We need a floor-mounted six-axis robot arm for the firms that build machine-tending and welding cells for small factories. They buy on data sheet and price, and their cell layouts are already drawn for 16 kg at 1,611 mm reach (to the wrist centre), so those two stand. The load's centre can sit 150 mm out from the tool flange and 120 mm off its axis, with another 10 kg of valves or wire feeder on the forearm. Speed: at least 140°/s on the three big axes, 300°/s on the next two, 550°/s on the last. It serves machines all round it, so no dead sector. With the wrist straight, the front 500 mm must pass a round 250 mm opening, and no cable may snag there. Repeatability ±0.1 mm, IP65 against coolant.

It bolts to the cell's 20 mm steel floor plate: three M20 threads 120° apart on a 540 mm circle, and two 12 mm pins on a 480 mm circle, in line with two of the bolts. Tools fit ISO 9409-1-50-7-M6. Our existing cabinet supplies it at 400 V through one motor cable (size 16B plug) and one data cable (M23). Keep it under 275 kg for a small workshop crane. If base, shoulder or elbow runs away at full speed and load, something solid has to stop it (ISO 10218-1). After a motor or wrist swap the old programs must run again the same shift, without surveying the cell.

We'd build 1,200 a year, at a works cost under €11,000 without the cabinet. We have turning, milling up to gantry size, gear cutting, grinding, sheet metal and welding in house. Outside we can call on iron and aluminium foundries, forges, moulders, extruders, heat treaters, platers, spring makers and board assemblers, plus the usual drive and bearing suppliers.

**Design reasoning**

**What hangs on each axis**

The load's centre lies 158 + 150 = 308 mm ahead of the wrist centre and 120 mm aside. About A4 or A5, 16 kg gives 157 N × √(0.308² + 0.12²) = 52 N m; about A6, 157 × 0.12 = 19 N m. The reach is split into 260 mm from A1 to A2, a 680 mm link arm, and a forearm of 670 mm set 35 mm below the elbow: 260 + 680 + √(670² + 35²) = 1,611 mm. Nearly equal links let the hand fold back close to the column.

Stretched out, the load hangs 1.66 m from A2 and gives 260 N m. The 10 kg on the forearm adds about 87 N m. With the arm's own weight I estimate 830 N m.

**Keeping the front end slim**

The obvious wrist has its motors at the joints. A 186 mm motor in line with the A5 reducer (48.5 mm) and its 11 mm cheek makes 245.5 mm. With a 70 mm square motor that is 255 mm across the corners, too much for the opening, and it needs cables at the wrist.

So the three wrist motors sit behind the elbow, where they also balance part of the forearm. Three nested shafts run forward: tubes of 42.4 and 32 mm outside diameter and a 20 mm centre shaft, with 1.2 and 1.0 mm between them. A4 and A5 are driven by toothed belts, 30 to 38 teeth; A6 directly. In the wrist, bevel pairs turn the A5 and A6 drives round the corner, and a short belt carries A6 past the A5 joint. The price is coupling: turning A4 also moves A5 and A6, turning A5 moves A6, and the controller must cancel both.

**Reducers for a tenth of a millimetre**

One arcminute of lost motion at A1 is 0.47 mm at full reach. Ordinary planetary gearboxes have several, so they lose. A1 to A3 get cycloidal reducers, about 121 to 1, whose own bearings carry the tilting load. The wrist gets strain-wave reducers, 80 to 1 for A4 and A5 and 50 to 1 for A6.

- A2: 11 N m × 121 × 0.8 = 1,060 N m against 830.
- A3: 4 × 121 × 0.8 = 387 N m. The load takes 154 and the forearm's extra 10 kg about 20, which leaves 210 for the arm's own weight. That equals 32 kg at the wrist centre, and I estimate less than that ahead of the elbow.
- A1 carries no weight. Its peak of 2,150 N m brings an estimated 150 kg m² to 156°/s in 0.19 s.
- A4 and A5: the motor gives 1 × 38/30 × 80 = 101 N m, so the reducer's 63 N m is the limit, against 52 plus the wrist's own few.
- A6: 25 N m against 19.

At 330°/s the A4 motor turns at 55 × 80 × 38/30 = 5,570 rpm, under its 6,000. At full speed A2's needs 26 × 121 = 3,146 of its 3,200, and A6's 102.5 × 50 = 5,125 of 6,000.

**Iron below, aluminium above**

Base and column are ductile iron: they stand still or turn near the axis, and stiffness counts. Link arm, forearm, wrist body and swivel housing are A356-T6. In iron they would weigh about 2.6 times as much at the same walls, and A2 would lift it. The link arm is a shell with 8 mm walls, open at two windows for the core and the cables. The foot stands on three soles, so it cannot rock.

**A full turn, and something to stop it**

One fixed stop with an 80 mm buffer on each side, at 133.5 mm radius, takes more than 65° out of the circle. Instead, the column's dog pushes an iron slider along an arc slot in the base. The slider swings 16.5° each way before it meets its buffer, which gives ±185°. Its horn has sloping flanks, so the blow holds it down.

The stretched, loaded arm carries an estimated 565 J. A 35 × 80 mm polyurethane buffer takes 665 J when squeezed by 32 mm, at 34 kN, and the slot leaves 40 mm. A2 and A3 stop on buffers between cast dogs and lugs, 1.5° beyond their ranges. The dogs rise with 8 mm blends, and grooves of the same radius round their roots under the buffers.

At A2's rear stop I estimate 600 J. That would squeeze a 60 mm buffer by 27 mm, past the two fifths at which it is rated, and load the root of a 33 mm dog to about 175 MPa, against a yield near 190. So A2's dog carries the base's 80 mm buffer on both sides, good for 665 J, and is 40 mm thick, which leaves 175 × (33/40)² = 119 MPa. The column's lugs stand far enough back for A2 to keep its range.

Both energies assume that the drive is already cut. An A1 motor still pushing at its peak adds 2,150 × 0.032 / 0.1335 = 515 J, and A2's about as much. With the arm's own energy that is more than these buffers take. A3's adds 1,000 × 0.0096 / 0.124 = 77 J, and its pads take only 150 J in all. Before release, either the cabinet must be shown to cut the drive ahead of the stop, or buffers and dogs must grow.

**Cables that end at the elbow**

The A1 motor stands on the A1 axis, so the cables cannot rise through the middle. They lie in a rolling fold round the pedestal, inside a lined sheet-steel cover, and glide on a plastic tray. The two connection boxes stand 90° apart to leave the fold the rest of the round. From the column a conduit leads to a ball joint on the link arm. A second one runs from there to a ball joint on the forearm, free to turn and slide in a ring between, so its length takes up the elbow's twist. No cable runs on to the wrist.

**Finding zero again**

Each motor has a resolver, which knows nothing of the output after a swap. So each axis has a sprung pin in a screwed-in cartridge that drops into a V notch on the next link. A second encoder on every output would cost more and still need setting. Dowels clock the drum, wrist body, flange housing and A6 gauge holder, so a refit keeps the zeros.

**Castings, bar and sheet**

At 1,200 a year patterns pay, and curved, hollow links would need long welds and straightening. The large pieces are sand cast, mostly with 1.5° draft and with stock on their seats, then milled. Simpler aluminium pieces go into gravity dies; one die makes both connection boxes. T6 treatment goes outside. Shafts, hubs and cartridges are turned, sheet covers and lids laser cut. Bevel gears are spiral, case-hardened and lapped in pairs, because the A5 pair runs at 12.9 m/s.

Motors, reducers, bearings, seals, belts, buffers and conduit fittings are bought. To hold the cost, A1 and A2 share a reducer size, the wrist motors are one type, A4 and A5 share a reducer, and one bevel cartridge serves twice.

**Building it, and taking the wrist off**

The base gets its stop, tray and A1 reducer; then come the column, the A2 drive and the link arm. Forearm and wrist are built on the bench. The wrist slides on over three splines with coned mouths and is held by twelve M5 × 90 screws, so it comes off as a unit. The cable set goes in next, then the covers. Oil rooms have fillers and drains, and four M12 threads on the column take lifting eyes.

**Check against the brief**

- 16 kg with its offset, 10 kg on the forearm: met on rated torque; the A2 and A3 figures rest on estimated masses.
- Reach: met, 1,611 mm.
- Speed: met, 156, 330 and 615°/s against 140, 300 and 550.
- No dead sector: met, ±185°.
- 250 mm opening: met, 222 mm over the cheek's corners. No cable in the front 500 mm: met.
- ±0.1 mm and IP65: to be tested.
- Floor plate: met, three M20 bolts on 540 mm and two 12 mm pins on 480 mm, in line with two of them.
- Tool flange: met, seven M6 and a 6 mm pin on 50 mm.
- Supply: the 400 V, 16B and M23 plugs are as asked. Whether the cabinet's contacts, amplifiers and data protocol match isn't shown; we must ask you for its wiring plan.
- Under 275 kg: to be weighed. Adding up the pieces gives about 246 kg, which is specified, and the taller base that the cables need comes on top.
- Stops: missed at A3, not shown at any of the three axes while the motor still pushes, and all to be tested. The root of an A3 ear sees about 183 MPa, against a yield near 190, and must get thicker before release. A3's range, dog and buffers leave the two ears 34° of the circle, and a conduit passes between them, so where the metal can go has still to be worked out. The model doesn't have it yet.
- Back at work in a shift: to be tested.
- 1,200 a year: the processes suit it.
- Cost: not costed; bought parts, castings and our own hours must be priced against the €11,000 before release. The shared drives, cartridge and die serve it.

The conduits are the other miss. The base fold flexes as tightly as about 70 mm radius where I would like 160, and the elbow and shoulder loops at about 60 against 145. The cover and the compact loops leave no room for more, so conduits and cables need a flexing test and planned inspection. They carry 400 V and the arm's earth, and worn ones could make the arm live, so before release the conduits must get those radii. The fold needs a taller base, which lifts the shoulder, because the anchor bolts soon stop a wider cover; the two loops need more room beside the arm, clear of its front 500 mm. How tall the base must be, and how the wider loops run in every pose, has still to be worked out: the model has the lower base and the tight fold and loops.

design.py (build123d, millimetres) builds the pieces and their assembly, and ends with product, the parts list, where each made piece names the folder of its shop programs. Part 1 of 6:

FILE: design.py
"""Six-axis industrial arm, 16 kg payload, 1,611 mm reach: base, column, link arm, forearm and in-line wrist."""

import functools
import math
from bisect import bisect
from collections import namedtuple
from itertools import accumulate

from build123d import *


# ---------------------------------------------------------------- kinds of feature
# Each stands on a plane whose normal points out of the metal. "stock" is what is cut away above that plane.
Seat = namedtuple("Seat", "plane d depth stock lead cored at", defaults=(0, 0, 0, [(0, 0)]))  # round face or bore
Recess = namedtuple("Recess", "plane length width radius depth stock at", defaults=(0, [(0, 0)]))  # flat, pocket or keyseat
Drilled = namedtuple("Drilled", "plane at d depth")
Sunk = namedtuple("Sunk", "plane at d stock")  # counterbore or spot face; the plane is its floor
Reamed = namedtuple("Reamed", "plane at d depth")
Tapped = namedtuple("Tapped", "plane at d depth run_out fine", defaults=(4, 0))  # run_out: pitches of pilot hole under the thread; fine: its pitch, if not coarse
Groove = namedtuple("Groove", "plane d width depth")  # ring groove in a face
Track = namedtuple("Track", "plane r width depth half stock", defaults=(0,))  # arc slot, so many degrees to each side of the plane's first direction
Notch = namedtuple("Notch", "plane length depth")  # V groove of 90 degrees along the plane's first direction
Relief = namedtuple("Relief", "plane length radius")  # ball-ended groove along the plane's first direction; the ball's centre runs on the plane
Journal = namedtuple("Journal", "plane d depth cast lead")  # round spigot
Turned = namedtuple("Turned", "outside inside lead grooves reliefs", defaults=([], 0.5, [], []))  # steps (diameter, from, to) along z; reliefs: grooves in the bore
Motor = namedtuple("Motor", "side length spigot circle screw hole flange shaft reach key sockets")
BallJoint = namedtuple("BallJoint", "ball socket back front")  # diameters, and the socket's reach to each side of the centre
Cycloid = namedtuple("Cycloid", "flange circle body back output ring screw sleeve stem pinion_at")

PITCH = {3: 0.5, 4: 0.7, 5: 0.8, 6: 1, 8: 1.25, 10: 1.5, 12: 1.75, 20: 2.5}
CLEAR = {3: 3.4, 4: 4.5, 5: 5.5, 6: 6.6, 8: 9, 10: 11, 20: 22}
CAP_HEAD = {3: (5.5, 2.5), 4: (7, 3), 5: (8.5, 4), 6: (10, 5), 8: (13, 6), 10: (16, 8)}  # ISO 4762: head, key
WASHERS = {5: (5.3, 10, 1), 6: (6.4, 12, 1.6), 8: (8.4, 16, 1.6), 10: (10.5, 20, 2), 20: (21, 37, 3)}  # ISO 7089
CIRCLIPS = {10: (9.6, 1.1, 1, 1.8, 3.3), 17: (16.2, 1.1, 1, 2.3, 3.8), 24: (22.9, 1.3, 1.2, 3, 4.4), 40: (37.5, 2, 1.75, 4.4, 6)}  # DIN 471: groove, its width; thickness, breadth, lug
SLIP, WIDE_SLIP, PRESS, DRIVE = 0.04, 0.1, 0.01, 0.035  # on the shaft's diameter
STOCK, DRAFT = 3, 1.5  # castings
PLUG_STOCK = 2  # on the boss under an oil plug's bonded seal
PX, MX, PY, MY, PZ, MZ = (1, 0, 0), (-1, 0, 0), (0, 1, 0), (0, -1, 0), (0, 0, 1), (0, 0, -1)


def on(normal, x=0, y=0, z=0):
    """A plane through a point. Its first direction is +x, or +y if it faces along x."""
    return Plane((x, y, z), PY if normal[0] else PX, normal)


def polar(r, angle):
    return (r * math.cos(math.radians(angle)), r * math.sin(math.radians(angle)))


def ring(circle, count, start=0):
    return [polar(circle / 2, start + 360 * k / count) for k in range(count)]


def corners(length, width):
    return [(i * length / 2, j * width / 2) for i, j in ((1, 1), (-1, 1), (-1, -1), (1, -1))]


def radial(angle, r, z):
    """A plane that faces away from the z axis; its second direction is up."""
    return Plane((*polar(r, angle), z), (*polar(1, angle + 90), 0), (*polar(1, angle), 0))


def lengthwise(plane):
    """The same plane, with its second direction first."""
    return Plane(plane.origin, plane.y_dir, plane.z_dir)


def level(x, y, z, heading):
    return Plane((x, y, z), (*polar(1, heading), 0), PZ)


def aimed(spot, swing, rise):
    """A plane that faces -y, swung toward +x and then raised toward +z."""
    return Plane(Pos(*spot) * Rot(0, 0, swing) * Rot(90 - rise, 0, 0))


def clip_groove(d, z, side):
    """The groove of a circlip that lies against a face at z, above it (1) or below it (-1)."""
    floor, width = CIRCLIPS[d][:2]
    return (floor, *sorted((z, z + side * width)))


def beneath(plane, depth):
    """The far side of a wall."""
    return Plane(plane.offset(-depth).origin, plane.x_dir, -plane.z_dir)


def chord(frame, r, angle, side, length):
    """The seat of a buffer that lies along a circle about the frame's normal, with its middle at the angle. side: which way round it points."""
    ahead = Vector(*polar(side, angle + 90))
    return Plane(frame.location * Plane(Vector(*polar(r, angle)) - ahead * length / 2, (*polar(1, angle), 0), ahead).location)


def side_cut(seat, up, length, below, above):
    """The cut by which the side of an end mill faces a seat."""
    return Recess(Plane(seat.origin + seat.z_dir * 11 - Vector(up) * below, seat.x_dir, up), length + 20, 22, 10, 0, below + above)


def root_groove(seat, up, length, below, radius):
    """The cut by which a ball mill rounds the foot of such a face."""
    return Relief(Plane(seat.origin + seat.z_dir * radius - Vector(up) * below, seat.x_dir, up), length, radius)


# ---------------------------------------------------------------- axes and pose
A2_OUT, A2_HIGH, LINK, ELBOW_DROP, FOREARM, FLANGE_AT = 260, 675, 680, 35, 670, 158
A1_POSE, A2_POSE, A3_POSE, A4_POSE, A5_POSE = -107, -124, 116, 3, 1
BASE_TURN = 13  # of the resolver box from the arm's plane
RANGES = {"A1": (-185, 185), "A2": (-155, 35), "A3": (-130, 154), "A4": (-350, 350), "A5": (-130, 130), "A6": (-350, 350)}
OVERRUN = 1.5  # degrees from the end of a main axis's range to its buffer
MASTERED = {"A1": 0, "A2": -80, "A3": 90, "A4": 0, "A5": 0, "A6": 0}  # where each gauge pin finds its notch
FLOOR_PLATE = 20  # the foot stands on the cell's steel plate, into which the anchor bolts reach

COLUMN = Pos(0, 0, FLOOR_PLATE)
BASE = COLUMN * Rot(0, 0, BASE_TURN)
LINK_ARM = COLUMN * Pos(A2_OUT, 0, A2_HIGH) * Rot(0, A2_POSE, 0)
ARM = LINK_ARM * Pos(LINK, 0, 0) * Rot(0, A3_POSE, 0) * Pos(0, 0, -ELBOW_DROP)
WRIST = ARM * Pos(FOREARM, 0, 0) * Rot(A4_POSE, 0, 0)
SWIVEL = WRIST * Rot(0, A5_POSE, 0)

# ---------------------------------------------------------------- end stops and zeroing gauges
# Diameter, height, stud, its length, hardness. Squeezed by two fifths, a base buffer takes 665 J at 34 kN, and a pair of pad buffers 150 J.
BUFFERS = {"Base buffer": (35, 80, 10, 10, "60 Shore D"), "Pad buffer": (30, 12, 8, 10, "60 Shore D"),
           "Wrist buffer": (20, 8, 4, 6, "95 Shore A"), "Rim buffer": (16, 6, 8, 14, "80 Shore A")}
BASE_BUFFER, PAD_BUFFER = (BUFFERS[f"{name} buffer"][1] for name in ("Base", "Pad"))
# The probe screws on in place of the cap and pushes the sprung pin onto a land of the next link; z = 0 is the cartridge's seat
GAUGE_REACH, GAUGE_GAP, NOTCH, GAUGE_TIP, GAUGE_HEX, PROBE_PITCH = 20, 2.3, 1, 0.8, 14, 1
GAUGE_TRAVEL = GAUGE_GAP + NOTCH - GAUGE_TIP / 2
GAUGE_SPRING, GAUGE_FLOOR, GAUGE_TOP = {"wire": 0.35, "outer": 5, "active_coils": 5, "free_length": 11, "fitted_length": 8}, 1.5, 12
GAUGE_HEAD = GAUGE_FLOOR + GAUGE_SPRING["fitted_length"]
GAUGE = Turned([(8, -10, -2.5), (6.2, -2.5, 0), (16, 0, 4), (10.4, 4, 6), (12, 6, GAUGE_TOP)], [(3, -10, GAUGE_FLOOR), (6, GAUGE_FLOOR, GAUGE_TOP)])
GAUGE_PIN = Turned([((GAUGE_TIP, 3 - SLIP), GAUGE_GAP - GAUGE_REACH, -15.5), (3 - SLIP, -15.5, GAUGE_HEAD), (5.5, GAUGE_HEAD, 11)], [], 0, [(2.3, -10.6, -9.8)])  # the groove is as wide as a grinding wheel

# ---------------------------------------------------------------- bought drives
MAIN_MOTOR = Motor(130, 220, 110, 145, 8, 9, 12, 24, 50, 8, (122, 184))
SHOULDER_MOTOR = MAIN_MOTOR._replace(length=250, sockets=(152, 214))  # the next longer stack
ELBOW_MOTOR = Motor(100, 190, 80, 115, 6, 6.6, 10, 19, 40, 6, (110, 160))
WRIST_MOTOR = Motor(70, 186, 60, 75, 5, 5.8, 8, 14, 30, 5, (150, 150))
MAIN_GEAR = Cycloid(230, 206, 190, 20, 160, 126, 10, 36, 24, 84)
ELBOW_GEAR = Cycloid(192, 174, 158, 18, 130, 104, 8, 28, 20, 136)
GEAR_FLANGE, GEAR_NOSE, GEAR_FACE, GEAR_PILOT = 24, 55, 60, 3  # above a cycloidal reducer's seat
CASE_SCREWS, OUTPUT_SCREWS = 16, 18
WAVE_FLANGE, WAVE_FLANGE_T, WAVE_CIRCLE, WAVE_BODY, WAVE_BACK = 115, 9, 102, 90, 27.5  # size 25
WAVE_FACE, WAVE_OUTPUT, WAVE_RING, WAVE_SCREWS = 21, 76, 57, 12
WAVE_INPUT_AT, WAVE_INPUT, WAVE_INPUT_RING, WAVE_SHAFT, WAVE_BORE, WAVE_CAM = 33.5, 42, 35.5, 35, 29, 61
CUP_OD, CUP_WIDTH, CUP_CIRCLE, CUP_D, CUP_LENGTH, CUP_BOSS, CUP_RING = 70, 7.5, 62, 50.8, 29, 32, 24  # size 20
BEARINGS = {"6800": (10, 19, 5), "6900": (10, 22, 6), "6803": (17, 26, 5), "6805": (25, 37, 7), "6806": (30, 42, 7), "6808": (40, 52, 7), "6812": (60, 78, 10)}
BELT_PITCH, BELT_WIDTH, BELT_BACK, BELT_LAND = 5, 9, 1.2, 0.57  # HTD 5M
MOTOR_TEETH, TUBE_TEETH, WRIST_TEETH = 30, 38, 24
GROOVE_D, GROOVE_DEEP, TOOTHED = 3.2, 2.2, 12
SEAL_CORD, SEAL_GROOVE = 2, (2.8, 1.6)  # O-rings, squeezed by a fifth
THIN_CORD = 1.5  # O-rings of the A5 reducer and the flange housing
MOTOR_SEAL, OUTPUT_SEAL_IN = 114, 28  # bore under a main motor; how much less than its screw ring on an output

# ---------------------------------------------------------------- base
FOOT_SIDE_R, FOOT_WAIST, FOOT_LOBE_R, FOOT_T, FOOT_PLATE, FOOT_HOLLOW_R = 700, 232, 84, 36, 12, 219
LOBES, ANCHOR_R, ANCHOR_SEAT, SOLE = (30, 150, 270), 270, 22, 2
PEDESTAL_R, PEDESTAL_WALL, A1_SEAT = (135, 126), 8, 332
BOX_ANGLES, BOX_PAD_R, BOX_ASIDE, BOX_Z, BOX_FIX = (0, 90), (139, 142), (28, 0), 230, corners(30, 124)
BOX_W, BOX_H, BOX_D, BOX_WALL, BOX_R, BOX_GAP = 130, 160, 92, 5, 10, 2
BOX_HOLES, BOX_HOLE_Z = (32, 44), (30, 36)
BOX_EARTH, LID_EARTH, EARTH_FACE, LUG, DATA_HOLE, DATA_HOLE_Y = (0, 30), (-36, 22), 3.8, 1.2, 16, 42
LOCK_WASHERS = {4: (4.3, 8, 0.5), 5: (5.1, 12.2, 1.2), 6: (6.4, 11, 0.7)}  # DIN 6798 A, and for M5 a toothed conical one, which follows aluminium as it settles; pressed flat
GROMMETS = {"Resolver grommet": (BOX_HOLES[0], 17, 0, [0]), "Power grommet": (BOX_HOLES[1], 26, 0, [1]), "Data grommet": (DATA_HOLE, 5.5, DATA_HOLE_Y, [0, 1])}  # hole, bore, y, boxes
LID_T, LID_FIX = 4, corners(BOX_W - 18, BOX_H - 18)
HOOD_T, HOOD_R, HOOD_DEEP = 2, 2.5, 36  # the junction box's lid is folded over its top, and reaches in under the cover
BOARD_W, BOARD_H, BOARD_T, BOARD_FIX, STANDOFF = 96, 108, 1.6, corners(86, 98), 10
RESOLVER_PLUGS, DATA_PLUG_AT = {f"A{k + 1}": (-40 + 14 * (k // 3), 16 - 24 * (k % 3)) for k in range(6)}, (-26, DATA_HOLE_Y)
POWER_SOCKET_AT, POWER_SOCKET, DATA_SOCKET_AT, DATA_SOCKET_D = (0, -30), (86, 35), (0, 35), 23  # bulkhead housing of size 16B, and M23
POWER_SOCKET_FIX = [(x, y + POWER_SOCKET_AT[1]) for x, y in corners(103, 32)]
DATA_SOCKET_FIX = [(x, y + DATA_SOCKET_AT[1]) for x, y in corners(25, 25)]
COVER_R, COVER_T, COVER_TOP, COVER_LAP, SEAMS = 214.5, 1.5, 395, 2.5, (90, 270)
SEAM_Z = [(60, 120), (120, 300)]
SEAM_FIX = [(a, z) for a, heights in zip(SEAMS, SEAM_Z) for z in heights]
POST_W, POST_T, POST_H, POST_FACE, POST_FIX = 25, 12, 100, COVER_R - 0.4, [(0, -7), (0, 7)]
BATTEN_W, BATTEN_T, BATTEN_H, BATTEN_EDGE, BATTEN_MITRE = 60, 7.5, 290, 1, 60  # the loop passes the near seam, so its post is flat, with ramps at sides and top
BAND_Z, BAND_W = 379, 14
# The shells are lined to one radius where the A1 loop leans on them: a strip for its upper leg, a sheet for its fold
LINING_R = 213
LININGS = {  # the shell's radius, angles from and to, heights from and to
    "Front glide film": (COVER_R + COVER_T, -87, 87, 342, 392), "Front glide sheet": (COVER_R + COVER_T, -81, -14, 92, 341),
    "Rear glide film": (COVER_R, 93, 267, 342, 392), "Rear glide sheet": (COVER_R, 114, 261, 92, 341)}
# Trailing stop: the column's dog pushes a slider along an arc slot, onto a buffer. The horn's flanks slope, so that the blow holds it down
STOP_ANGLE, STOP_R, STOP_Z, STOP_LEAD, STOP_HALF = 60, 133.5, 350.5, 10, 36.7  # from the slider's middle to the dog's, and to a buffer's, as they touch
STOP_SWING = RANGES["A1"][1] + OVERRUN + STOP_LEAD - 180
SLOT_HALF = 55  # leaves the slider 40 mm beyond the touch; the stretched, loaded arm at full speed, 565 J, takes 29
SLIDER_R, SLIDER_TOE, SLIDER_SUNK, SLIDER_PLAY, STOP_TOP = (119, 147), 153, 8, 0.15, 368
HORN_HALF, HORN_TOP, HORN_SLOPE, DOG_R, DOG_Z = 5, 392, 30, (114, 142), 372
SHELF, SHELF_Z, STOP_LUG_R = [(167, 62), (157, 90)], 313, (117, 156.4)  # as cast: radius and half angle of its two parts
SHELF_RIM, LUG_RIM, RIM_CUTTER = 164.5, 154, 20  # as milled; what turns with the column passes the lugs
KEEPER, KEEPER_FIX = (SLIDER_R[1] + 2, SHELF_RIM - 0.5, SLOT_HALF - 1, 3), [polar(158.5, a) for a in range(-50, 51, 20)]  # radii, half angle, thickness
# The upper leg of the A1 cable loop glides on a plastic tray round the shelf; its kerb keeps the conduit off keeper, buffers and lugs
TRAY_R, TRAY_Z, TRAY_KERB, TRAY_HALF, TRAY_SEAT = 212, 315, (166, 8), 62, 13  # the kerb: radius of its crest, height; seat: the wall under the screws' heads
TRAY_ANGLES = (-40, 0, 40)  # between the keeper's screws
TRAY_FIX = [radial(a, SHELF_RIM, 323) for a in TRAY_ANGLES]
A1_GAUGE_R, A1_GAUGE_ANGLE, A1_GAUGE_Z = 150, 105, 411
FOOT_PINS = [polar(240, a) for a in LOBES[:2]]  # the floor plate's two locating pins
STOP_PLANE = level(0, 0, A1_SEAT, STOP_ANGLE)
A1_BUFFER_SEATS = [chord(level(0, 0, STOP_Z, STOP_ANGLE), STOP_R, side * (STOP_SWING + STOP_HALF), -side, BASE_BUFFER) for side in (-1, 1)]
A1_NOTCH_ANGLE = A1_GAUGE_ANGLE + A1_POSE - MASTERED["A1"] - BASE_TURN
A1_LAND = level(*polar(A1_GAUGE_R, A1_NOTCH_ANGLE), A1_GAUGE_Z - GAUGE_REACH, A1_NOTCH_ANGLE)
DRAIN_ANGLE = 240  # behind the cover
A1_PLANE, A1_DRAIN = on(PZ, z=A1_SEAT), radial(DRAIN_ANGLE, 124.5, A1_SEAT - 24)
POST_PLANES = [level(*polar(POST_FACE - thick / 2, a), FOOT_T, a) for a, thick in zip(SEAMS, (POST_T, BATTEN_T))]
BOX_PLANES = [Plane(radial(a, r, BOX_Z).location * Pos(aside, 0)) for a, r, aside in zip(BOX_ANGLES, BOX_PAD_R, BOX_ASIDE)]
BASE_CUTS = {
    **{f"sole {k + 1}": Seat(on(MZ, *polar(ANCHOR_R - 8, a)), 90, 0, STOCK) for k, a in enumerate(LOBES)},
    "drain face": Sunk(A1_DRAIN, [(0, 0)], 22, STOCK),
    "top face": Seat(A1_PLANE, MAIN_GEAR.flange + 3, 0, STOCK, cored=180),
    "stop face": Track(STOP_PLANE, 141, 54, 0, SLOT_HALF + 3, STOCK),
    "slider seat": Track(STOP_PLANE, (SLIDER_R[0] + SLIDER_TOE) / 2, SLIDER_TOE - SLIDER_R[0] + 2 * SLIDER_PLAY, SLIDER_SUNK, SLOT_HALF),
    "shelf rim": Track(STOP_PLANE, SHELF_RIM + RIM_CUTTER / 2, RIM_CUTTER, A1_SEAT - SHELF_Z + 1, SHELF[0][1] + 4, STOCK),
    **{f"lug rim {k + 1}": Track(level(0, 0, A1_SEAT, STOP_ANGLE + side * 79), LUG_RIM + RIM_CUTTER / 2, RIM_CUTTER, A1_SEAT - SHELF_Z + 1, 15, top - A1_SEAT)
       for k, (side, top) in enumerate(((-1, A1_LAND.origin.Z + 2), (1, STOP_TOP + 1)))},
    **{f"tray fixing {k + 1}": Tapped(Plane(Rot(0, 0, STOP_ANGLE) * p.location).offset(1), [(0, 0)], 5, 8.5, 2.5) for k, p in enumerate(TRAY_FIX)},
    "keeper threads": Tapped(STOP_PLANE, KEEPER_FIX, 5, 11),
    "gauge land face": Recess(A1_LAND, 30, 40, 12, 0, 2),
    "gauge notch": Notch(A1_LAND, 14, NOTCH),
    "pin seats": Reamed(on(MZ), [(x, -y) for x, y in FOOT_PINS], 12, 12),
    "reducer seat": Seat(A1_PLANE, MAIN_GEAR.body, MAIN_GEAR.back + 2, lead=1, cored=180),
    "case threads": Tapped(A1_PLANE, ring(MAIN_GEAR.circle, CASE_SCREWS), 8, 18),
    "drain way": Sunk(A1_DRAIN.offset(-40), [(0, 0)], 10, 40),  # opens into the floor of the gear room
    "drain thread": Tapped(A1_DRAIN, [(0, 0)], 12, 13),
    **{f"buffer face {k + 1}": side_cut(p, PZ, 36, STOP_Z - A1_SEAT, STOP_TOP - STOP_Z + 1) for k, p in enumerate(A1_BUFFER_SEATS)},
    **{f"buffer stud {k + 1}": Tapped(p, [(0, 0)], 10, 13, 2.5) for k, p in enumerate(A1_BUFFER_SEATS)},
    **{f"anchor seat {k + 1}": Sunk(on(PZ, *polar(ANCHOR_R, a), ANCHOR_SEAT), [(0, 0)], 44, 6) for k, a in enumerate(LOBES)},
    **{f"anchor hole {k + 1}": Drilled(on(PZ, *polar(ANCHOR_R, a), ANCHOR_SEAT + 2), [(0, 0)], CLEAR[20], ANCHOR_SEAT + 2 + STOCK) for k, a in enumerate(LOBES)},
    **{f"post holes {k + 1}": Drilled(beneath(p, FOOT_PLATE), POST_FIX, CLEAR[d], FOOT_PLATE) for k, (p, d) in enumerate(zip(POST_PLANES, (6, 4)))},
    **{f"box pad {k + 1}": Recess(p, 108, 176, 12, 0, 16, [(0, -7)]) for k, p in enumerate(BOX_PLANES)},
    **{f"box threads {k + 1}": Tapped(p, BOX_FIX, 6, 13) for k, p in enumerate(BOX_PLANES)},
    "earth thread": Tapped(BOX_PLANES[1], [(-BOX_EARTH[0], -BOX_EARTH[1])], 6, 13),
}
BOX_CUTS = {
    "back": Recess(on(MZ), BOX_W + 10, BOX_H + 10, 12, 0, 2),
    "rim": Recess(on(PZ, z=BOX_D), BOX_W + 10, BOX_H + 10, 12, 0, 2),
    "lid threads": Tapped(on(PZ, z=BOX_D), LID_FIX, 5, 10),
    "fixing holes": Drilled(on(MZ), BOX_FIX, CLEAR[6], BOX_WALL + 1),
}
BOX_ENTRIES = [{"cable hole": Seat(on(PX, BOX_W / 2, 0, z), d, 10), "data hole": Seat(on(PX, BOX_W / 2, DATA_HOLE_Y, z), DATA_HOLE, 10)} for d, z in zip(BOX_HOLES, BOX_HOLE_Z)]
JUNCTION_BOX_CUTS = BOX_CUTS | BOX_ENTRIES[0] | {"standoff threads": Tapped(on(MZ), BOARD_FIX, 3, BOX_WALL + 2)}  # the standoffs close them, and earth the board's screens
POWER_BOX_CUTS = BOX_CUTS | BOX_ENTRIES[1] | {  # the earth screw goes on into the base
    "earth face": Sunk(on(PZ, *BOX_EARTH, EARTH_FACE), [(0, 0)], 25, 2),
    "earth hole": Drilled(on(MZ, *BOX_EARTH), [(0, 0)], CLEAR[6], BOX_WALL + 1)}

# ---------------------------------------------------------------- column
DISC_R, DISC_Z, DISC_TOP, RIM_PAD_TOP, RIM_PADS = 260, 398, 409, 416, (-113, -67, 67, 113)
REAR_PAD = (165, 246)  # degrees
A1_FACE = A1_SEAT + GEAR_FACE
A1_HEADS, A1_FLANGE_Z, A1_MOTOR_Z, A1_FLANGE_D, A1_HEAD_ROOM, A1_FLANGE_PILOT = 408, 422, 436, 190, 150, 70
A1_FLANGE_FIX = [polar(86, a + b) for a in range(0, 360, 90) for b in (-15, 15)]
WELL_R, COLUMN_BLEND = 101, 8
WALL_NEAR = [(-113, -88), (-60, -102), (0, -112), (55, -102), (105, -72), (160, -57)]
WALL_FAR = [(160, 0), (112, 58), (55, 102), (0, 112), (-60, 102), (-113, 88)]
WALL_TOP = [(-114, 511), (12, 576), (140, 735)]
LEG = [(403, -112, 104, 50, 198, 4), (450, -92, 80, 72, 232, 4.5), (500, -76, 54, 92, 280, 5), (560, -64, 24, 110, 338, 5), (620, -57, -6, 126, 372, 5)]  # z, y from, y to, x from, x to, fullness
LEG_WALL, LEG_WINDOW, LEG_WINDOWS = 9, (44, 44), [(145, -49), (145, 48)]
CAP_HOLE, CAP_D, WALL_CAP = 44, 56, on(MY, 0, -113, 447)
LEG_CAP = on(PY, 205, 76, 492)  # closes the hole by which the top of the leg's core is held
LEG_PAD, DISC_HOLES = level(102, -102, 427, 0), [polar(DISC_R - 17, a) for a in (-21, 21)]
SEAT_Y, A2_MOTOR_Y = -58, 6
SHOULDER = [(129, -68), (136, -62), (136, -46), (124, -16), (100, A2_MOTOR_Y + STOCK)]  # radius, y
LEG_RIBS = [((70, -106, 440), (120, -64, 562), 9), ((186, -84, 456), (224, -70, 522), 10)]  # from, to, radius
RIB_BOSSES = [on(MY, 191, -93, 464), on(MY, 216, -84, 508)]
A2_GAUGE_R, A2_GAUGE_ANGLE, A2_DOG_Y = 154, 91, -77
A2_GAUGE = on(PY, A2_OUT + polar(A2_GAUGE_R, A2_GAUGE_ANGLE)[0], A2_DOG_Y + GAUGE_REACH, A2_HIGH + polar(A2_GAUGE_R, A2_GAUGE_ANGLE)[1])
A1_GAUGE = on(PZ, *polar(A1_GAUGE_R, A1_GAUGE_ANGLE), A1_GAUGE_Z)
RIM_BUFFER, RIM_WASHER = radial(198, DISC_R + 2, 405.5), (8.4, 21, 4)
# A2's stop: two buffers on a dog behind the link arm meet two lugs of the column
A2_STOP_R, A2_STOP_Y, A2_DOG, A2_DOG_HALF, A2_DOG_R = 127, -96, 11, 27, (117, 160)  # angles: of the dog on the link arm, and on to a buffer's middle
A2_STOPS = [A2_DOG - end + side * (OVERRUN + A2_DOG_HALF) for end, side in zip(RANGES["A2"][::-1], (-1, 1))]
# Each lug swells out of the shoulder's rim: degrees behind the buffer's middle, outer radius, y from, y to, fullness
A2_LUG = [(14, 148, -113, -40, 5), (23, 148, -113, -40, 5), (32, 146, -105, -41, 4.5), (41, 141, -85, -43, 4), (50, 136, -71, -46, 3.5), (59, 131, -65, -48, 3)]
A2_LUG_ROOT, A2_LUG_BORE = 108, 239
GAUGE_LUG, GAUGE_LUG_Y, GAUGE_LUG_BLEND = [(-42, 116), (32, 116), (21, 172), (-31, 172)], (-68, -42), 14
A2_PLANE = on(MY, A2_OUT, SEAT_Y, A2_HIGH)
A2_MOTOR_PLANE = on(PY, A2_OUT, A2_MOTOR_Y, A2_HIGH)
FITTING_Z, ELBOW_BEND, ELBOW_D, ELBOW_HOLE, ELBOW_FIX = 412, 42, 50, 46, [(0, -34), (0, 34)]
ELBOW_BORE, ELBOW_SOCKET = 44, 16  # the far elbow's socket holds the end of the A2 motor's conduit
ELBOW_PLANES = [level(-117, -148, FITTING_Z, -15), level(-182, -14, FITTING_Z, 78)]
CONDUIT_D, CONDUIT_BORE, CLAMP_D, CLAMP_W, CLAMP_FIX = 42, 31, 68, 30, [(0, -43), (0, 43)]
WEAR_RING_D, WEAR_RING_W, WEAR_RING = 68, 28, aimed((245, -302, 618), 107, 75)  # where the A2 conduit swings past the link arm's hub
CLAMP_PLANE = ELBOW_PLANES[0].shift_origin(ELBOW_PLANES[0].from_local_coords((61, 0, 0)))
FAR_CLAMP_PLANE = level(20, 176, FITTING_Z, 0)
# The rim block is a gland plate: it closes the hole that the A1 motor's plugs pass, and its grommet takes the pull off their hose; hole and grommet
HOSE_AT, HOSE_HOLE, HOSE_D, HOSE_BORE, GLAND_HOLE, GLAND_R = polar(176, 208), 40, 24.5, 18, 32, 25
BLOCK_PLANE, BLOCK, BLOCK_FIX = level(*polar(230, 204), RIM_PAD_TOP, 204), (48, 68, 8), [(10, -22), (-12, 0), (10, 22)]
GLAND_AT = tuple(BLOCK_PLANE.to_local_coords(Vector(HOSE_AT)))[:2]
FOLD_R, FOLD_START, FOLD_END, FOLD_D, FOLD_BORE, FOLD_HIGH, BRANCH_HIGH, HOLDER_FIX = 184, 15, 162, 46.5, 35, 33, 40, [(0, -15), (0, 15)]
FOLD_GRIP, FOLD_TOES = 16, (8, 17)  # both holders are toed in, so that the conduit leaves them along its track
FOLD_TOP = Plane((*polar(FOLD_R, FOLD_END), DISC_Z), (*polar(1, FOLD_END + 90 - FOLD_TOES[1]), 0), MZ)
FOLD_FOOT = level(*polar(FOLD_R, FOLD_START), FOOT_T, FOLD_START - 90 - FOLD_TOES[0])
BASE_CUTS["holder holes"] = Drilled(beneath(FOLD_FOOT, FOOT_PLATE), HOLDER_FIX, CLEAR[8], FOOT_PLATE)
STOP_DOG = level(0, 0, DOG_Z, BASE_TURN + STOP_ANGLE + 180 - A1_POSE)
A2_DRAIN = on(PY, A2_OUT, A2_MOTOR_Y, A2_HIGH - 85)
A2_PLUG = Plane(Pos(A2_OUT, -39, A2_HIGH) * Rot(0, -35, 0)).offset(139)
COLUMN_CUTS = {
    "output seat": Seat(on(MZ, z=A1_FACE - GEAR_PILOT), MAIN_GEAR.output, GEAR_PILOT, 1, 0.5),
    "output holes": Drilled(on(MZ, z=A1_FACE), ring(MAIN_GEAR.ring, OUTPUT_SCREWS), CLEAR[10], 22),
    "pinion hole": Seat(on(MZ, z=A1_FACE), A1_FLANGE_PILOT, 22, lead=1.35 * SEAL_CORD),  # its chamfer takes an O-ring
    "reducer face": Seat(A2_PLANE, MAIN_GEAR.flange + 8, 0, 24, cored=180),
    "reducer seat": Seat(A2_PLANE, MAIN_GEAR.body, MAIN_GEAR.back + 2, lead=1, cored=180),
    "case threads": Tapped(A2_PLANE, ring(MAIN_GEAR.circle, CASE_SCREWS), 8, 18),
    "lug face": Sunk(beneath(A2_GAUGE, 10), [(0, 0)], 24, 10),
    "gauge face": Sunk(A2_GAUGE, [(0, 0)], 24, 22),
    "gauge thread": Tapped(A2_GAUGE, [(0, 0)], 8, 14),
    "motor face": Seat(A2_MOTOR_PLANE, 216, 0, 24, cored=100),
    "motor seat": Seat(A2_MOTOR_PLANE, MAIN_MOTOR.spigot, 26, lead=1, cored=100),
    "motor threads": Tapped(A2_MOTOR_PLANE, ring(MAIN_MOTOR.circle, 4, 45), 8, 16),
    "motor seal groove": Groove(A2_MOTOR_PLANE, MOTOR_SEAL + SEAL_CORD, *SEAL_GROOVE),
    "drain way": Drilled(A2_DRAIN, [(0, 0)], 10.2, 38),
    "drain thread": Tapped(A2_DRAIN, [(0, 0)], 12, 14),
    "flange face": Seat(on(PZ, z=A1_FLANGE_Z), A1_FLANGE_D + 4, 0, 2, cored=A1_HEAD_ROOM),
    "screw face": Seat(on(PZ, z=A1_HEADS), A1_HEAD_ROOM - 3, 0, 2, cored=A1_FLANGE_PILOT),
    "flange threads": Tapped(on(PZ, z=A1_FLANGE_Z), A1_FLANGE_FIX, 8, 14),
    **{f"elbow hole {k + 1}": Seat(on(MZ, p.origin.X, p.origin.Y, DISC_Z), ELBOW_HOLE, FITTING_Z - DISC_Z + 1, lead=1) for k, p in enumerate(ELBOW_PLANES)},
    **{f"elbow threads {k + 1}": Tapped(p, ELBOW_FIX, 6, 18) for k, p in enumerate(ELBOW_PLANES)},
    "clamp threads": Tapped(CLAMP_PLANE, CLAMP_FIX, 6, 18),
    "far clamp threads": Tapped(FAR_CLAMP_PLANE, CLAMP_FIX, 6, 18),
    "hose hole": Seat(on(MZ, *HOSE_AT, DISC_Z), HOSE_HOLE, RIM_PAD_TOP - DISC_Z + 1, lead=1),
    "block threads": Tapped(BLOCK_PLANE, BLOCK_FIX, 10, 25),
    "holder holes": Drilled(FOLD_TOP, HOLDER_FIX, CLEAR[8], DISC_TOP - DISC_Z),
    "disc gauge thread": Tapped(A1_GAUGE, [(0, 0)], 8, 16),
    "rim buffer stud": Tapped(RIM_BUFFER, [(0, 0)], 8, 10.5, 2.5),
    "lifting threads": Tapped(on(PZ, z=RIM_PAD_TOP), [polar(DISC_R - 17, a) for a in RIM_PADS], 12, 22),  # for four DIN 580 eye bolts
    **{f"rib thread {k + 1}": Tapped(p, [(0, 0)], 6, 10, 2.5) for k, p in enumerate(RIB_BOSSES)},
    "front holes": Drilled(on(MZ, z=DISC_Z), DISC_HOLES, CLEAR[10], DISC_TOP - DISC_Z),
    "plug face": side_cut(A2_PLUG, MY, 24, 13, 13),
    "oil way": Drilled(A2_PLUG, [(0, 0)], 10.2, 52),
    "oil thread": Tapped(A2_PLUG, [(0, 0)], 12, 14),
}
MOTOR_FLANGE = Turned([(A1_FLANGE_PILOT - WIDE_SLIP, -29.8, 0), (A1_FLANGE_D, 0, A1_MOTOR_Z - A1_FLANGE_Z)], [(60, -29.8, 10.5), (MAIN_MOTOR.spigot, 10.5, A1_MOTOR_Z - A1_FLANGE_Z)])

# ---------------------------------------------------------------- link arm: x from A2 to A3
LINK_BACK = SEAT_Y - GEAR_FACE
LINK_FLOOR, LINK_FRONT, LINK_WALL, LINK_EDGE = LINK_BACK - 16, -248, 8, 13
LINK_PLAN_BACK, LINK_PLAN_FRONT = (85, 77, 5200), (82, 66, 3700)  # radius at A2, at A3, and of the flanks
LINK_CREST = [(-95, -156), (0, -200), (90, -236), (200, LINK_FRONT), (360, LINK_FRONT), (510, -245), (600, -218), (680, -182), (765, -150)]
LINK_WINDOWS = [((0, 74), (73, 50)), ((LINK, 61), (618, 42))]  # two circles each: x, radius
LINK_PADS, LINK_PAD, LINK_PAD_Y, HOLDER_Y = (192, 517), (32, 60), -251, -239
# The conduit is clamped in a ball joint at the shoulder and in another on the forearm. Between them it turns and slides in a flared ring
# under the elbow's window, so that its whole length in the link arm takes up the twist of A3; the brackets and the ring's bore
SHOULDER_BALL, SHOULDER_JOINT = aimed((107, -192, 3), -39, -11), BallJoint(84, 94, 10, 11)
BALL_NECK_D, BALL_COLLAR, BALL_GRIP, BALL_THROAT = 54, (58, 7), (20, 43), 68  # the collar: diameter, width; the grip: from, to
GLIDE_RING, GLIDE_D, GLIDE_W, GLIDE_BORE, GLIDE_MOUTH = aimed((599, -169, 9), 68, 2), 62, 42, 46, 57
BRACKET_FOOT, BRACKET_W, SOCKET_FLAT_Y, GLIDE_FLAT_Y = (24, 44, 12), 16, -156, -139  # the flats clear the hubs' floors and screws
LINK_FEET = [on(PY, x, HOLDER_Y) for x in LINK_PADS]
LINK_CAM = (52, 144, 116)  # from, to, radius
# A3's stop: a second dog, with a pad buffer on each side, meets the like buffers on the ends of a rib of the forearm
A3_STOP_R, A3_STOP_Y, A3_DOG, A3_DOG_HALF, A3_DOG_R, A3_DOG_Y, A3_GAUGE_R = 124, -86, 187, 14, (104, 142), -70, 124
# Both dogs rise with a blend; under each buffer, where none can stand, a groove of the same radius rounds the root
DOG_BLEND, DOG_CORNER, DOG_FACE, A2_DOG_CORNER, A2_DOG_FLOOR, A3_DOG_ROOT = 8, 5, 44, 18, LINK_FLOOR - 6, A3_STOP_Y - 19
LINK_DOGS = {"A2": (0, A2_DOG, A2_DOG_HALF, A2_DOG_R, A2_DOG_Y, BASE_BUFFER, LINK_BACK + GEAR_PILOT, A2_DOG_CORNER),
             "A3": (LINK, A3_DOG, A3_DOG_HALF, A3_DOG_R, A3_DOG_Y, 2 * PAD_BUFFER, A3_DOG_ROOT, DOG_CORNER)}
A2_BUFFER_SEATS = [chord(on(MY, y=A2_STOP_Y), A2_STOP_R, A2_DOG + side * A2_DOG_HALF, side, BASE_BUFFER) for side in (-1, 1)]
A3_DOG_SEATS = [chord(on(MY, LINK, A3_STOP_Y), A3_STOP_R, A3_DOG + side * A3_DOG_HALF, side, 2 * PAD_BUFFER) for side in (-1, 1)]
A2_LAND, A3_LAND = (beneath(Plane(on(MY, x, y).location * Rot(0, 0, angle) * Pos(sum(radii) / 2, 0)), 0)
                    for x, y, angle, radii in ((0, A2_DOG_Y, A2_GAUGE_ANGLE + MASTERED["A2"], A2_DOG_R), (LINK, A3_DOG_Y, A3_DOG, A3_DOG_R)))
LINK_EARTH = on(MY, 20, LINK_FLOOR)
LINK_CUTS = {
    **{name: cut for tag, x, gear in (("A2", 0, MAIN_GEAR), ("A3", LINK, ELBOW_GEAR)) for name, cut in {
        f"{tag} seat": Seat(on(PY, x, LINK_BACK + GEAR_PILOT), gear.output, GEAR_PILOT, 1, 0.5),
        f"{tag} holes": Drilled(on(PY, x, LINK_BACK), ring(gear.ring, OUTPUT_SCREWS), CLEAR[gear.screw], 20),
        f"{tag} screw seats": Sunk(on(MY, x, LINK_FLOOR), ring(gear.ring, OUTPUT_SCREWS), WASHERS[gear.screw][1] + 1, 4)}.items()},
    **{f"pad holes {k + 1}": Drilled(on(MY, x, LINK_PAD_Y), HOLDER_FIX, CLEAR[8], HOLDER_Y - LINK_PAD_Y) for k, x in enumerate(LINK_PADS)},
    "earth seat": Sunk(LINK_EARTH, [(0, 0)], 40, 4),
    "earth thread": Tapped(LINK_EARTH, [(0, 0)], 5, 9, 2.5),
    **{name: cut for tag, land in (("A2", A2_LAND), ("A3", A3_LAND)) for name, cut in {
        f"{tag} gauge land": Recess(land, 60, 76, 12, 0, 2), f"{tag} gauge notch": Notch(land, 48, NOTCH)}.items()},
    **{name: cut for tag, seats, (d, _, stud, *_) in (("A2", A2_BUFFER_SEATS, BUFFERS["Base buffer"]), ("A3", A3_DOG_SEATS, BUFFERS["Pad buffer"])) for k, p in enumerate(seats) for name, cut in {
        f"{tag} buffer face {k + 1}": side_cut(p, PY, DOG_FACE, d / 2, 21), f"{tag} root groove {k + 1}": root_groove(p, PY, DOG_FACE, d / 2, DOG_BLEND),
        f"{tag} buffer stud {k + 1}": Tapped(p, [(0, 0)], stud, 12.5, 2.5)}.items()},
}

# ---------------------------------------------------------------- forearm: x along A4, from under A3
NOSE_X, ARM_WALL = 395, 7
ARM_TUBE = [(0, 62), (100, 60), (230, 56), (315, 55), (345, 57), (362, 62), (376, 73)]  # x, radius
NOSE_R, A3_MOTOR_Y = 76, 58
ELBOW_DRUM = [(102, SEAT_Y - STOCK), (105, 0), (101, 22), (74, 43), (72, A3_MOTOR_Y + STOCK)]  # radius, y
CASE_HALF, MOTOR_X, LOW_MOTOR_X, MOTOR_PITCH, BULKHEAD_X = 47, -150, -126, 90, -88
BELT_CASE = [(MOTOR_X - STOCK, 129), (MOTOR_X - STOCK, -46), (LOW_MOTOR_X - STOCK, -50), (LOW_MOTOR_X - STOCK, -133), (-78, -133), (50, -40), (-40, 129)]
BELT_ROOM = [(-138, 119), (-138, 40), (-142, 33), (-142, -36), (-114, -40), (-114, -121), (BULKHEAD_X - 2, -121), (BULKHEAD_X - 2, 119)]  # the belts pass behind the A5 pulley
MOTOR_SHIFT = 1.5  # each way, in the slots of a wrist motor's flange
BELT_LID = [(-149, 127), (-149, -44), (-125, -48), (-125, -131), (-77, -131), (-77, 127)]
BELT_LID_Y, BELT_LID_T = 44, 2
BELT_LID_FIX = [(-144, 45), (-83, 112), (-83, -5), (-83, -118), (-120, -46)]
BRANCH_AT, BRANCH_D = (-102, -16), 21
A3_PLANE = on(MY, 0, SEAT_Y, ELBOW_DROP)
A3_MOTOR_PLANE = on(PY, 0, A3_MOTOR_Y, ELBOW_DROP)
A3_SEAL_Y, ARM_EARTH = -36, (60, -20)
WRIST_MOTOR_PLANES = {"A4": on(MX, LOW_MOTOR_X, 0, -MOTOR_PITCH), "A5": on(MX, MOTOR_X, 0, MOTOR_PITCH), "A6": on(MX, MOTOR_X)}
A3_GAUGE_AT = polar(A3_GAUGE_R, A3_DOG + MASTERED["A3"])
A3_GAUGE = on(PY, A3_GAUGE_AT[0], A3_DOG_Y + GAUGE_REACH, ELBOW_DROP + A3_GAUGE_AT[1])
A3_RIB_R, A3_RIB_Y, A3_RIB_BACK = (107.5, 145), -102, [(148, -66), (146, -55), (102, -18)]  # its back sweeps into the drum: radius, y
A3_SCALLOP_R, A3_WAIST = 28, 126  # the hollow between its two ears
A3_FOOT_OVER, A3_EAR_CORNER, A3_EAR_BLEND = 6, 6, 8  # how far its foot runs past the buffers, and the radii where the ears rise from it
A3_STOPS = [(A3_DOG + end - side * (OVERRUN + A3_DOG_HALF) + 180) % 360 - 180 for end, side in zip(RANGES["A3"][::-1], (-1, 1))]
A3_RIB_SEATS = [chord(on(MY, 0, A3_STOP_Y, ELBOW_DROP), A3_STOP_R, angle, side, 2 * PAD_BUFFER) for angle, side in zip(A3_STOPS, (-1, 1))]
A3_PLUG = on(PZ, 0, -40, ELBOW_DROP + 105)
A3_DRAIN = Plane(on(MY, z=ELBOW_DROP).location * radial(-3 * 360 / CASE_SCREWS, 102.5, -A3_PLUG.origin.Y).location)  # between two case screws
ARM_PAD = on(PZ, 205, 0, 59)
CASE_DRAIN = Plane(Pos(-106, 0, BELT_CASE[3][1]) * Rot(180 - DRAFT, 0, 0) * Pos(0, 24, 0))  # under the belt room
ARM_BALL, ARM_JOINT = aimed((154, -27, 93), 32, -26), BallJoint(60, 72, 8, 8)
ARM_CLAMP, ARM_CLAMP_SIDE = level(141, 22, ARM_PAD.origin.Z, 90), 36
DRUM_CIRCLE, DRUM_PILOT, DRUM_PITCH = 136, 120, 16  # the screws stand in two groups of eight, so many degrees apart
TIE_FIX, RING_FIX = ([polar(DRUM_CIRCLE / 2, middle + side * k * DRUM_PITCH) for middle in (90, 270) for side in (-1, 1) for k in places] for places in ((0.5, 2.5, 3.5), (1.5,)))
DOWELS = {"Drum dowel": (5, 16), "Neck dowel": (5, 16), "Nose dowel": (4, 12), "Holder dowel": (3, 10)}  # they clock what carries a gauge or its notch
DRUM_PIN = [(DRUM_CIRCLE / 2, 0)]


def dowel_hole(name, plane, at):
    """It takes half of the dowel, with a millimetre to spare."""
    d, length = DOWELS[name]
    return Reamed(plane, at, d, length / 2 + 1)


WAVE_SPRING = (47, 51.5, 2, 0.5)  # bore, outside, fitted height, strip

FOREARM_CUTS = {
    "reducer face": Seat(A3_PLANE, 206, 0, 8, cored=148),
    "reducer seat": Seat(A3_PLANE, ELBOW_GEAR.body, A3_SEAL_Y - SEAT_Y, lead=1),
    "seal seat": Seat(on(MY, 0, A3_SEAL_Y, ELBOW_DROP), 35, 7, lead=0.5),
    "pinion hole": Drilled(on(MY, 0, A3_SEAL_Y + 7, ELBOW_DROP), [(0, 0)], 24, 6),
    "case threads": Tapped(A3_PLANE, ring(ELBOW_GEAR.circle, CASE_SCREWS, 11.25), 8, 18),
    "motor face": Seat(A3_MOTOR_PLANE, 152, 0, 6, cored=70),
    "motor seat": Seat(A3_MOTOR_PLANE, ELBOW_MOTOR.spigot, 22, lead=1, cored=70),
    "motor threads": Tapped(A3_MOTOR_PLANE, ring(ELBOW_MOTOR.circle, 4, 45), 6, 12),
    "earth thread": Tapped(A3_MOTOR_PLANE, [ARM_EARTH], 5, 12),
    "lid face": Recess(on(PY, -122, BELT_LID_Y), 92, 300, 12, 0, 6),
    "lid threads": Tapped(on(PY, y=BELT_LID_Y), [(x, -z) for x, z in BELT_LID_FIX], 4, 8),
    "clamp face": Recess(ARM_CLAMP, 64, 60, 12, 0, 4),
    "clamp threads": Tapped(ARM_CLAMP, HOLDER_FIX, 6, 11, 2.5),
    **{name: cut for tag, p in WRIST_MOTOR_PLANES.items() for name, cut in {
        f"{tag} motor face": Recess(p, 124, 84 if tag == "A4" else 116, 12, 0, 5, [(0, 4 * (tag == "A4"))]),
        f"{tag} motor seat": Seat(p, WRIST_MOTOR.spigot + (2 * MOTOR_SHIFT + 1) * (tag != "A6"), 13, lead=0.5),  # A4 and A5 shift to tension the belts
        f"{tag} motor threads": Tapped(p, ring(WRIST_MOTOR.circle, 4, 45), 5, 19)}.items()},
    "bulkhead face": Seat(on(MX, BULKHEAD_X), 58, 0, 4),
    "rear tube hole": Seat(on(MX, BULKHEAD_X), 48, 14),
    "rear bearing seat": Seat(on(MX, BULKHEAD_X), 52 - PRESS, 7, lead=0.5, cored=48),
    "nose face": Seat(on(PX, NOSE_X), 164, 0, 5, cored=40),
    "drum seat": Seat(on(PX, NOSE_X), DRUM_PILOT, 5, lead=0.5, cored=40),
    "front tube hole": Seat(on(PX, NOSE_X - 5), 46, 20, cored=40),
    "front bearing seat": Seat(on(PX, NOSE_X - 5), 52 + SLIP, 7 + WAVE_SPRING[2], lead=0.5, cored=46),  # this bearing floats, against a wave spring
    "drum threads": Tapped(on(PX, NOSE_X), TIE_FIX, 5, 14),
    "drum dowel": dowel_hole("Drum dowel", on(PX, NOSE_X), DRUM_PIN),
    "accessory pad": Recess(ARM_PAD, 110, 70, 12, 0, 8),
    "accessory threads": Tapped(ARM_PAD, corners(70, 30), 6, 7),
    "gauge face": Sunk(A3_GAUGE, [(0, 0)], 30, 52),
    "gauge thread": Tapped(A3_GAUGE, [(0, 0)], 8, 13),
    **{f"buffer face {k + 1}": side_cut(p, MY, 34, 18, 17) for k, p in enumerate(A3_RIB_SEATS)},
    **{f"buffer stud {k + 1}": Tapped(p, [(0, 0)], 8, 12.5, 2.5) for k, p in enumerate(A3_RIB_SEATS)},
    "case drain thread": Tapped(CASE_DRAIN, [(0, 0)], 5, 13, 2.5),
    "plug face": Sunk(A3_PLUG, [(0, 0)], 24, STOCK),
    "oil way": Drilled(A3_PLUG, [(0, 0)], 7.5, 30),
    "oil thread": Tapped(A3_PLUG, [(0, 0)], 12, 14),
    "oil drain thread": Tapped(A3_DRAIN.offset(1), [(0, 0)], 8, 11, 16, 1),  # its pilot hole opens into the gear room
}

# ---------------------------------------------------------------- shafts through the forearm; z is the forearm's x
A4_SEAT, BEVEL_X, MITRE_FRONT, PINION_FRONT = 455, 77.5, 13.4, 25.65  # the gears' dished fronts, from the cones' apex
A4_INPUT, A4_FACE = A4_SEAT - WAVE_INPUT_AT, A4_SEAT + WAVE_FACE
# Involute splines, greased. Their coned mouths catch one after the other as the wrist goes on; the play of A4's takes up the drum's offset.
SPLINE_MODULE, SPLINE_ANGLE, HOB_RUN_OUT = 0.5, 25, 7
SPLINES = {"A4": (77, 403, 413, 0.15), "A5": (47, 375, 392, 0.05), "A6": (17, 340, 354, 0.03)}  # teeth, from, to, play
SPLINE_TIP, SPLINE_BORE, SPLINE_NECK, SPLINE_RELIEF = ({a: SPLINE_MODULE * (s[0] + more) for a, s in SPLINES.items()} for more in (2, -1, -3, 3))
SHIM, KEY_AT = 0.2, 17.6  # behind each bevel gear, picked to set its mesh; a mitre gear's key, from the apex
OUTER_TUBE = Turned([(40 + PRESS, -103, -81), (42.4, -81, 383), (40 + PRESS, 383, 394), ((40 + PRESS, SPLINE_TIP["A4"]), 394, 395), (SPLINE_TIP["A4"], 395, SPLINES["A4"][2])],
                    [(34.4, -103, SPLINES["A4"][2])], 0.5, [clip_groove(40, 390, 1), (SPLINE_NECK["A4"], SPLINES["A4"][1] - HOB_RUN_OUT, SPLINES["A4"][1])])
MIDDLE_TUBE = Turned([(30 + PRESS, -135, -104), (32, -104, 392)], [(22, -135, 363), (SPLINE_BORE["A5"], 363, 389), ((SPLINE_BORE["A5"], 27), 389, 392)], reliefs=[(SPLINE_RELIEF["A5"], 372, 375)])
CENTRE_SHAFT = Turned([(20, -146, 360)], [(WRIST_MOTOR.shaft - PRESS, -146, -119), ((WRIST_MOTOR.shaft - PRESS, SPLINE_BORE["A6"]), -119, -117.9), (SPLINE_BORE["A6"], -117.9, 356), ((SPLINE_BORE["A6"], 14), 356, 360)],
                      reliefs=[(SPLINE_RELIEF["A6"], 337, 340)])
CLAMP_COLLAR = (20, 40, 9)  # draws the centre shaft's slit end shut on the motor's shaft
A4_PULLEY_Z, A5_PULLEY_Z, PULLEY_BELT = -111, -135, 21  # PULLEY_BELT: from a motor's flange to its belt's middle
A4_COUPLING = Turned([(50, 401, A4_INPUT + 3)], [((41, SPLINE_BORE["A4"]), 401, 403), (SPLINE_BORE["A4"], 403, 415), (27, 415, A4_INPUT), (WAVE_INPUT, A4_INPUT, A4_INPUT + 3)],
                     reliefs=[(SPLINE_RELIEF["A4"], 412, 415)])
SEALS = {"Pinion seal": (ELBOW_GEAR.stem, 35, 7), "Hub seal": (100, 120, 12), "Neck seal": (28, 38, 7), "Stub seal": (10, 16, 4), "Cartridge seal": (12, 19, 3), "Flange seal": (60, 68, 4)}
A5_STUB_TRACK, A6_STUB_TRACK = (SEALS["Neck seal"][0], 605, 617), (SEALS["Stub seal"][0] + PRESS, 636, 646)
A5_STUB = Turned([(SPLINE_NECK["A5"], 365, SPLINES["A5"][1]), (SPLINE_TIP["A5"], SPLINES["A5"][1], 479), ((SPLINE_TIP["A5"], 25 + PRESS), 479, 480), (25 + PRESS, 480, 488),
                  (28, 488, 491), (30, 491, 605), A5_STUB_TRACK, (25 + PRESS, 617, 624), (24 + PRESS, 624, 648)],
                 [(19 - PRESS, 365, 370), (16, 370, 371), (14, 371, 638.5), (SEALS["Stub seal"][1], 638.5, 643), (19 - PRESS, 643, 648)], 0.3,
                 [clip_groove(24, FOREARM - PINION_FRONT, 1), (SPLINE_NECK["A5"], SPLINES["A5"][2], SPLINES["A5"][2] + HOB_RUN_OUT)])
A6_STUB = Turned([(SPLINE_TIP["A6"], SPLINES["A6"][1], 361.5), ((SPLINE_TIP["A6"], 10 + PRESS), 361.5, 362), (10 + PRESS, 362, 370), (12, 370, A6_STUB_TRACK[1]), (*A6_STUB_TRACK[:2], 659.5)], [], 0.3,
                 [clip_groove(10, 365, -1), clip_groove(10, FOREARM - MITRE_FRONT, 1), (SPLINE_NECK["A6"], SPLINES["A6"][2], SPLINES["A6"][2] + HOB_RUN_OUT)])
KEYS = {"3x3x8": (3, 3, 8, 1.8), "4x4x10": (4, 4, 10, 2.5)}  # DIN 6885 A: width, height, length, depth in the shaft
KEYSEATS = {  # key, shaft diameter, z
    "middle_tube": [("4x4x10", 30, -124)], "a5_stub": [("4x4x10", 24, 636)], "a6_stub": [("3x3x8", 10, FOREARM - KEY_AT)],
    "cross_shaft": [("3x3x8", 10, KEY_AT), ("3x3x8", 10, 77)], "a6_input_shaft": [("3x3x8", 10, BEVEL_X + KEY_AT), ("3x3x8", 10, 116)]}
TUBE_FLAT = on(PX, 19.2, 0, -94)  # under the A4 pulley's set screw

# ---------------------------------------------------------------- wrist
DRUM_END, RING_END, HUB_END = 470, 488, 535
DRUM = Turned([(DRUM_PILOT - WIDE_SLIP, NOSE_X - 5, NOSE_X), (154, NOSE_X, 403), ((152, 150), 403, 454), ((150, 147), 454, 459), (147, 459, DRUM_END)],
              [(53, NOSE_X - 5, 398), (WAVE_BODY - 2, 398, 425), (WAVE_BODY, 425, A4_SEAT), (120, A4_SEAT, DRUM_END)])
DRUM_RING = Turned([(120 - WIDE_SLIP, DRUM_END - 1.5, DRUM_END), (144, DRUM_END, RING_END)], [(112, DRUM_END - 1.5, RING_END - 12), (120, RING_END - 12, RING_END)])
DRUM_HEADS = 474
SEAL_SLEEVE = Turned([(SEALS["Hub seal"][0], A4_FACE - 2, RING_END + 2)], [(92, A4_FACE - 2, RING_END + 2)], 0.8)  # hardened and ground track of the hub's seal
HUB_RIM = ((126, 121), RING_END + 2, HUB_END)
HUB = Turned([(92 + 2 * DRIVE, A4_FACE - 3, RING_END + 2), HUB_RIM],
             [(WAVE_OUTPUT, A4_FACE - 3, A4_FACE), (38, A4_FACE, 478), (33, 478, 481), (37 - PRESS, 481, 488), (70, 488, 500), (90, 500, HUB_END)])
NECK_X, NECK_HEADS, NECK_BEARING = HUB_END - FOREARM, -127, A5_STUB_TRACK[2] - FOREARM
NECK_SEAL = NECK_BEARING - 8.5
NECK = [(NECK_X - 6, -61, 61, -61, 61, 2), (-117, -59, 59, -59, 59, 2), (-103, -53, 53, -42, 42, 2.1), (-85, -47, 47, -32, 32, 2.5), (-62, -43, 43, -29, 29, 2.8), (-25, -41, 41, -30, 30, 3)]
NECK_FIX = [(y * i, z * j) for j in (1, -1) for y, z in ((19, 50), (38, 38)) for i in (1, -1)]
NECK_PIN = [(53, 0)]
A5_SEAT, CARTRIDGE_SEAT = 64.5, 66
A5_FACE = A5_SEAT + WAVE_FACE
HEAD = [(33, -CARTRIDGE_SEAT - 2), (34, -52), (45, -51), (50, -43), (50, 20), (53, 32), (59, 48), (59, A5_SEAT + 2)]  # radius, y
HEAD_ROOM = (85, -34)  # diameter, y of its floor
HEAD_CAP, HEAD_CAP_AT = (32, 5), on(PX, 47)  # closes the bore through which the pinions are pressed on
SHAFT_CAP = (WAVE_BORE, 5)  # keeps the head's oil out of the A5 reducer's hollow shaft
# The bevel gears run in oil, ISO VG 150: 0.15 l in the head, and 0.03 l in the swivel's nose with the A6 reducer. Each room has a filler, a drain and air to expand into.
HEAD_PLUGS = [on(way, 0, 25, 50 * way[2]) for way in (PZ, MZ)]
NOSE_PLUGS = [Plane((79.5, 27, 27 * j), z_dir=(-0.3, 0.67, 0.67 * j)).offset(-3) for j in (1, -1)]
A4_GAUGE_ANGLE, A6_GAUGE_ANGLE, A6_GAUGE_LEAN = -18, 30, 30  # both stand on the far side; A6's leans back behind the tool's face
A4_LAND, A5_LAND = radial(A4_GAUGE_ANGLE, 62, 500), on(PX, 58, 56)
A4_GAUGE, A5_GAUGE = A4_LAND.offset(GAUGE_REACH), A5_LAND.offset(GAUGE_REACH)
A4_HOLDER, A4_HOLDER_FIX = (16, 10, -76, 10), [(0, -68), (0, -52)]  # flat bar: width, thickness, and its ends from the gauge
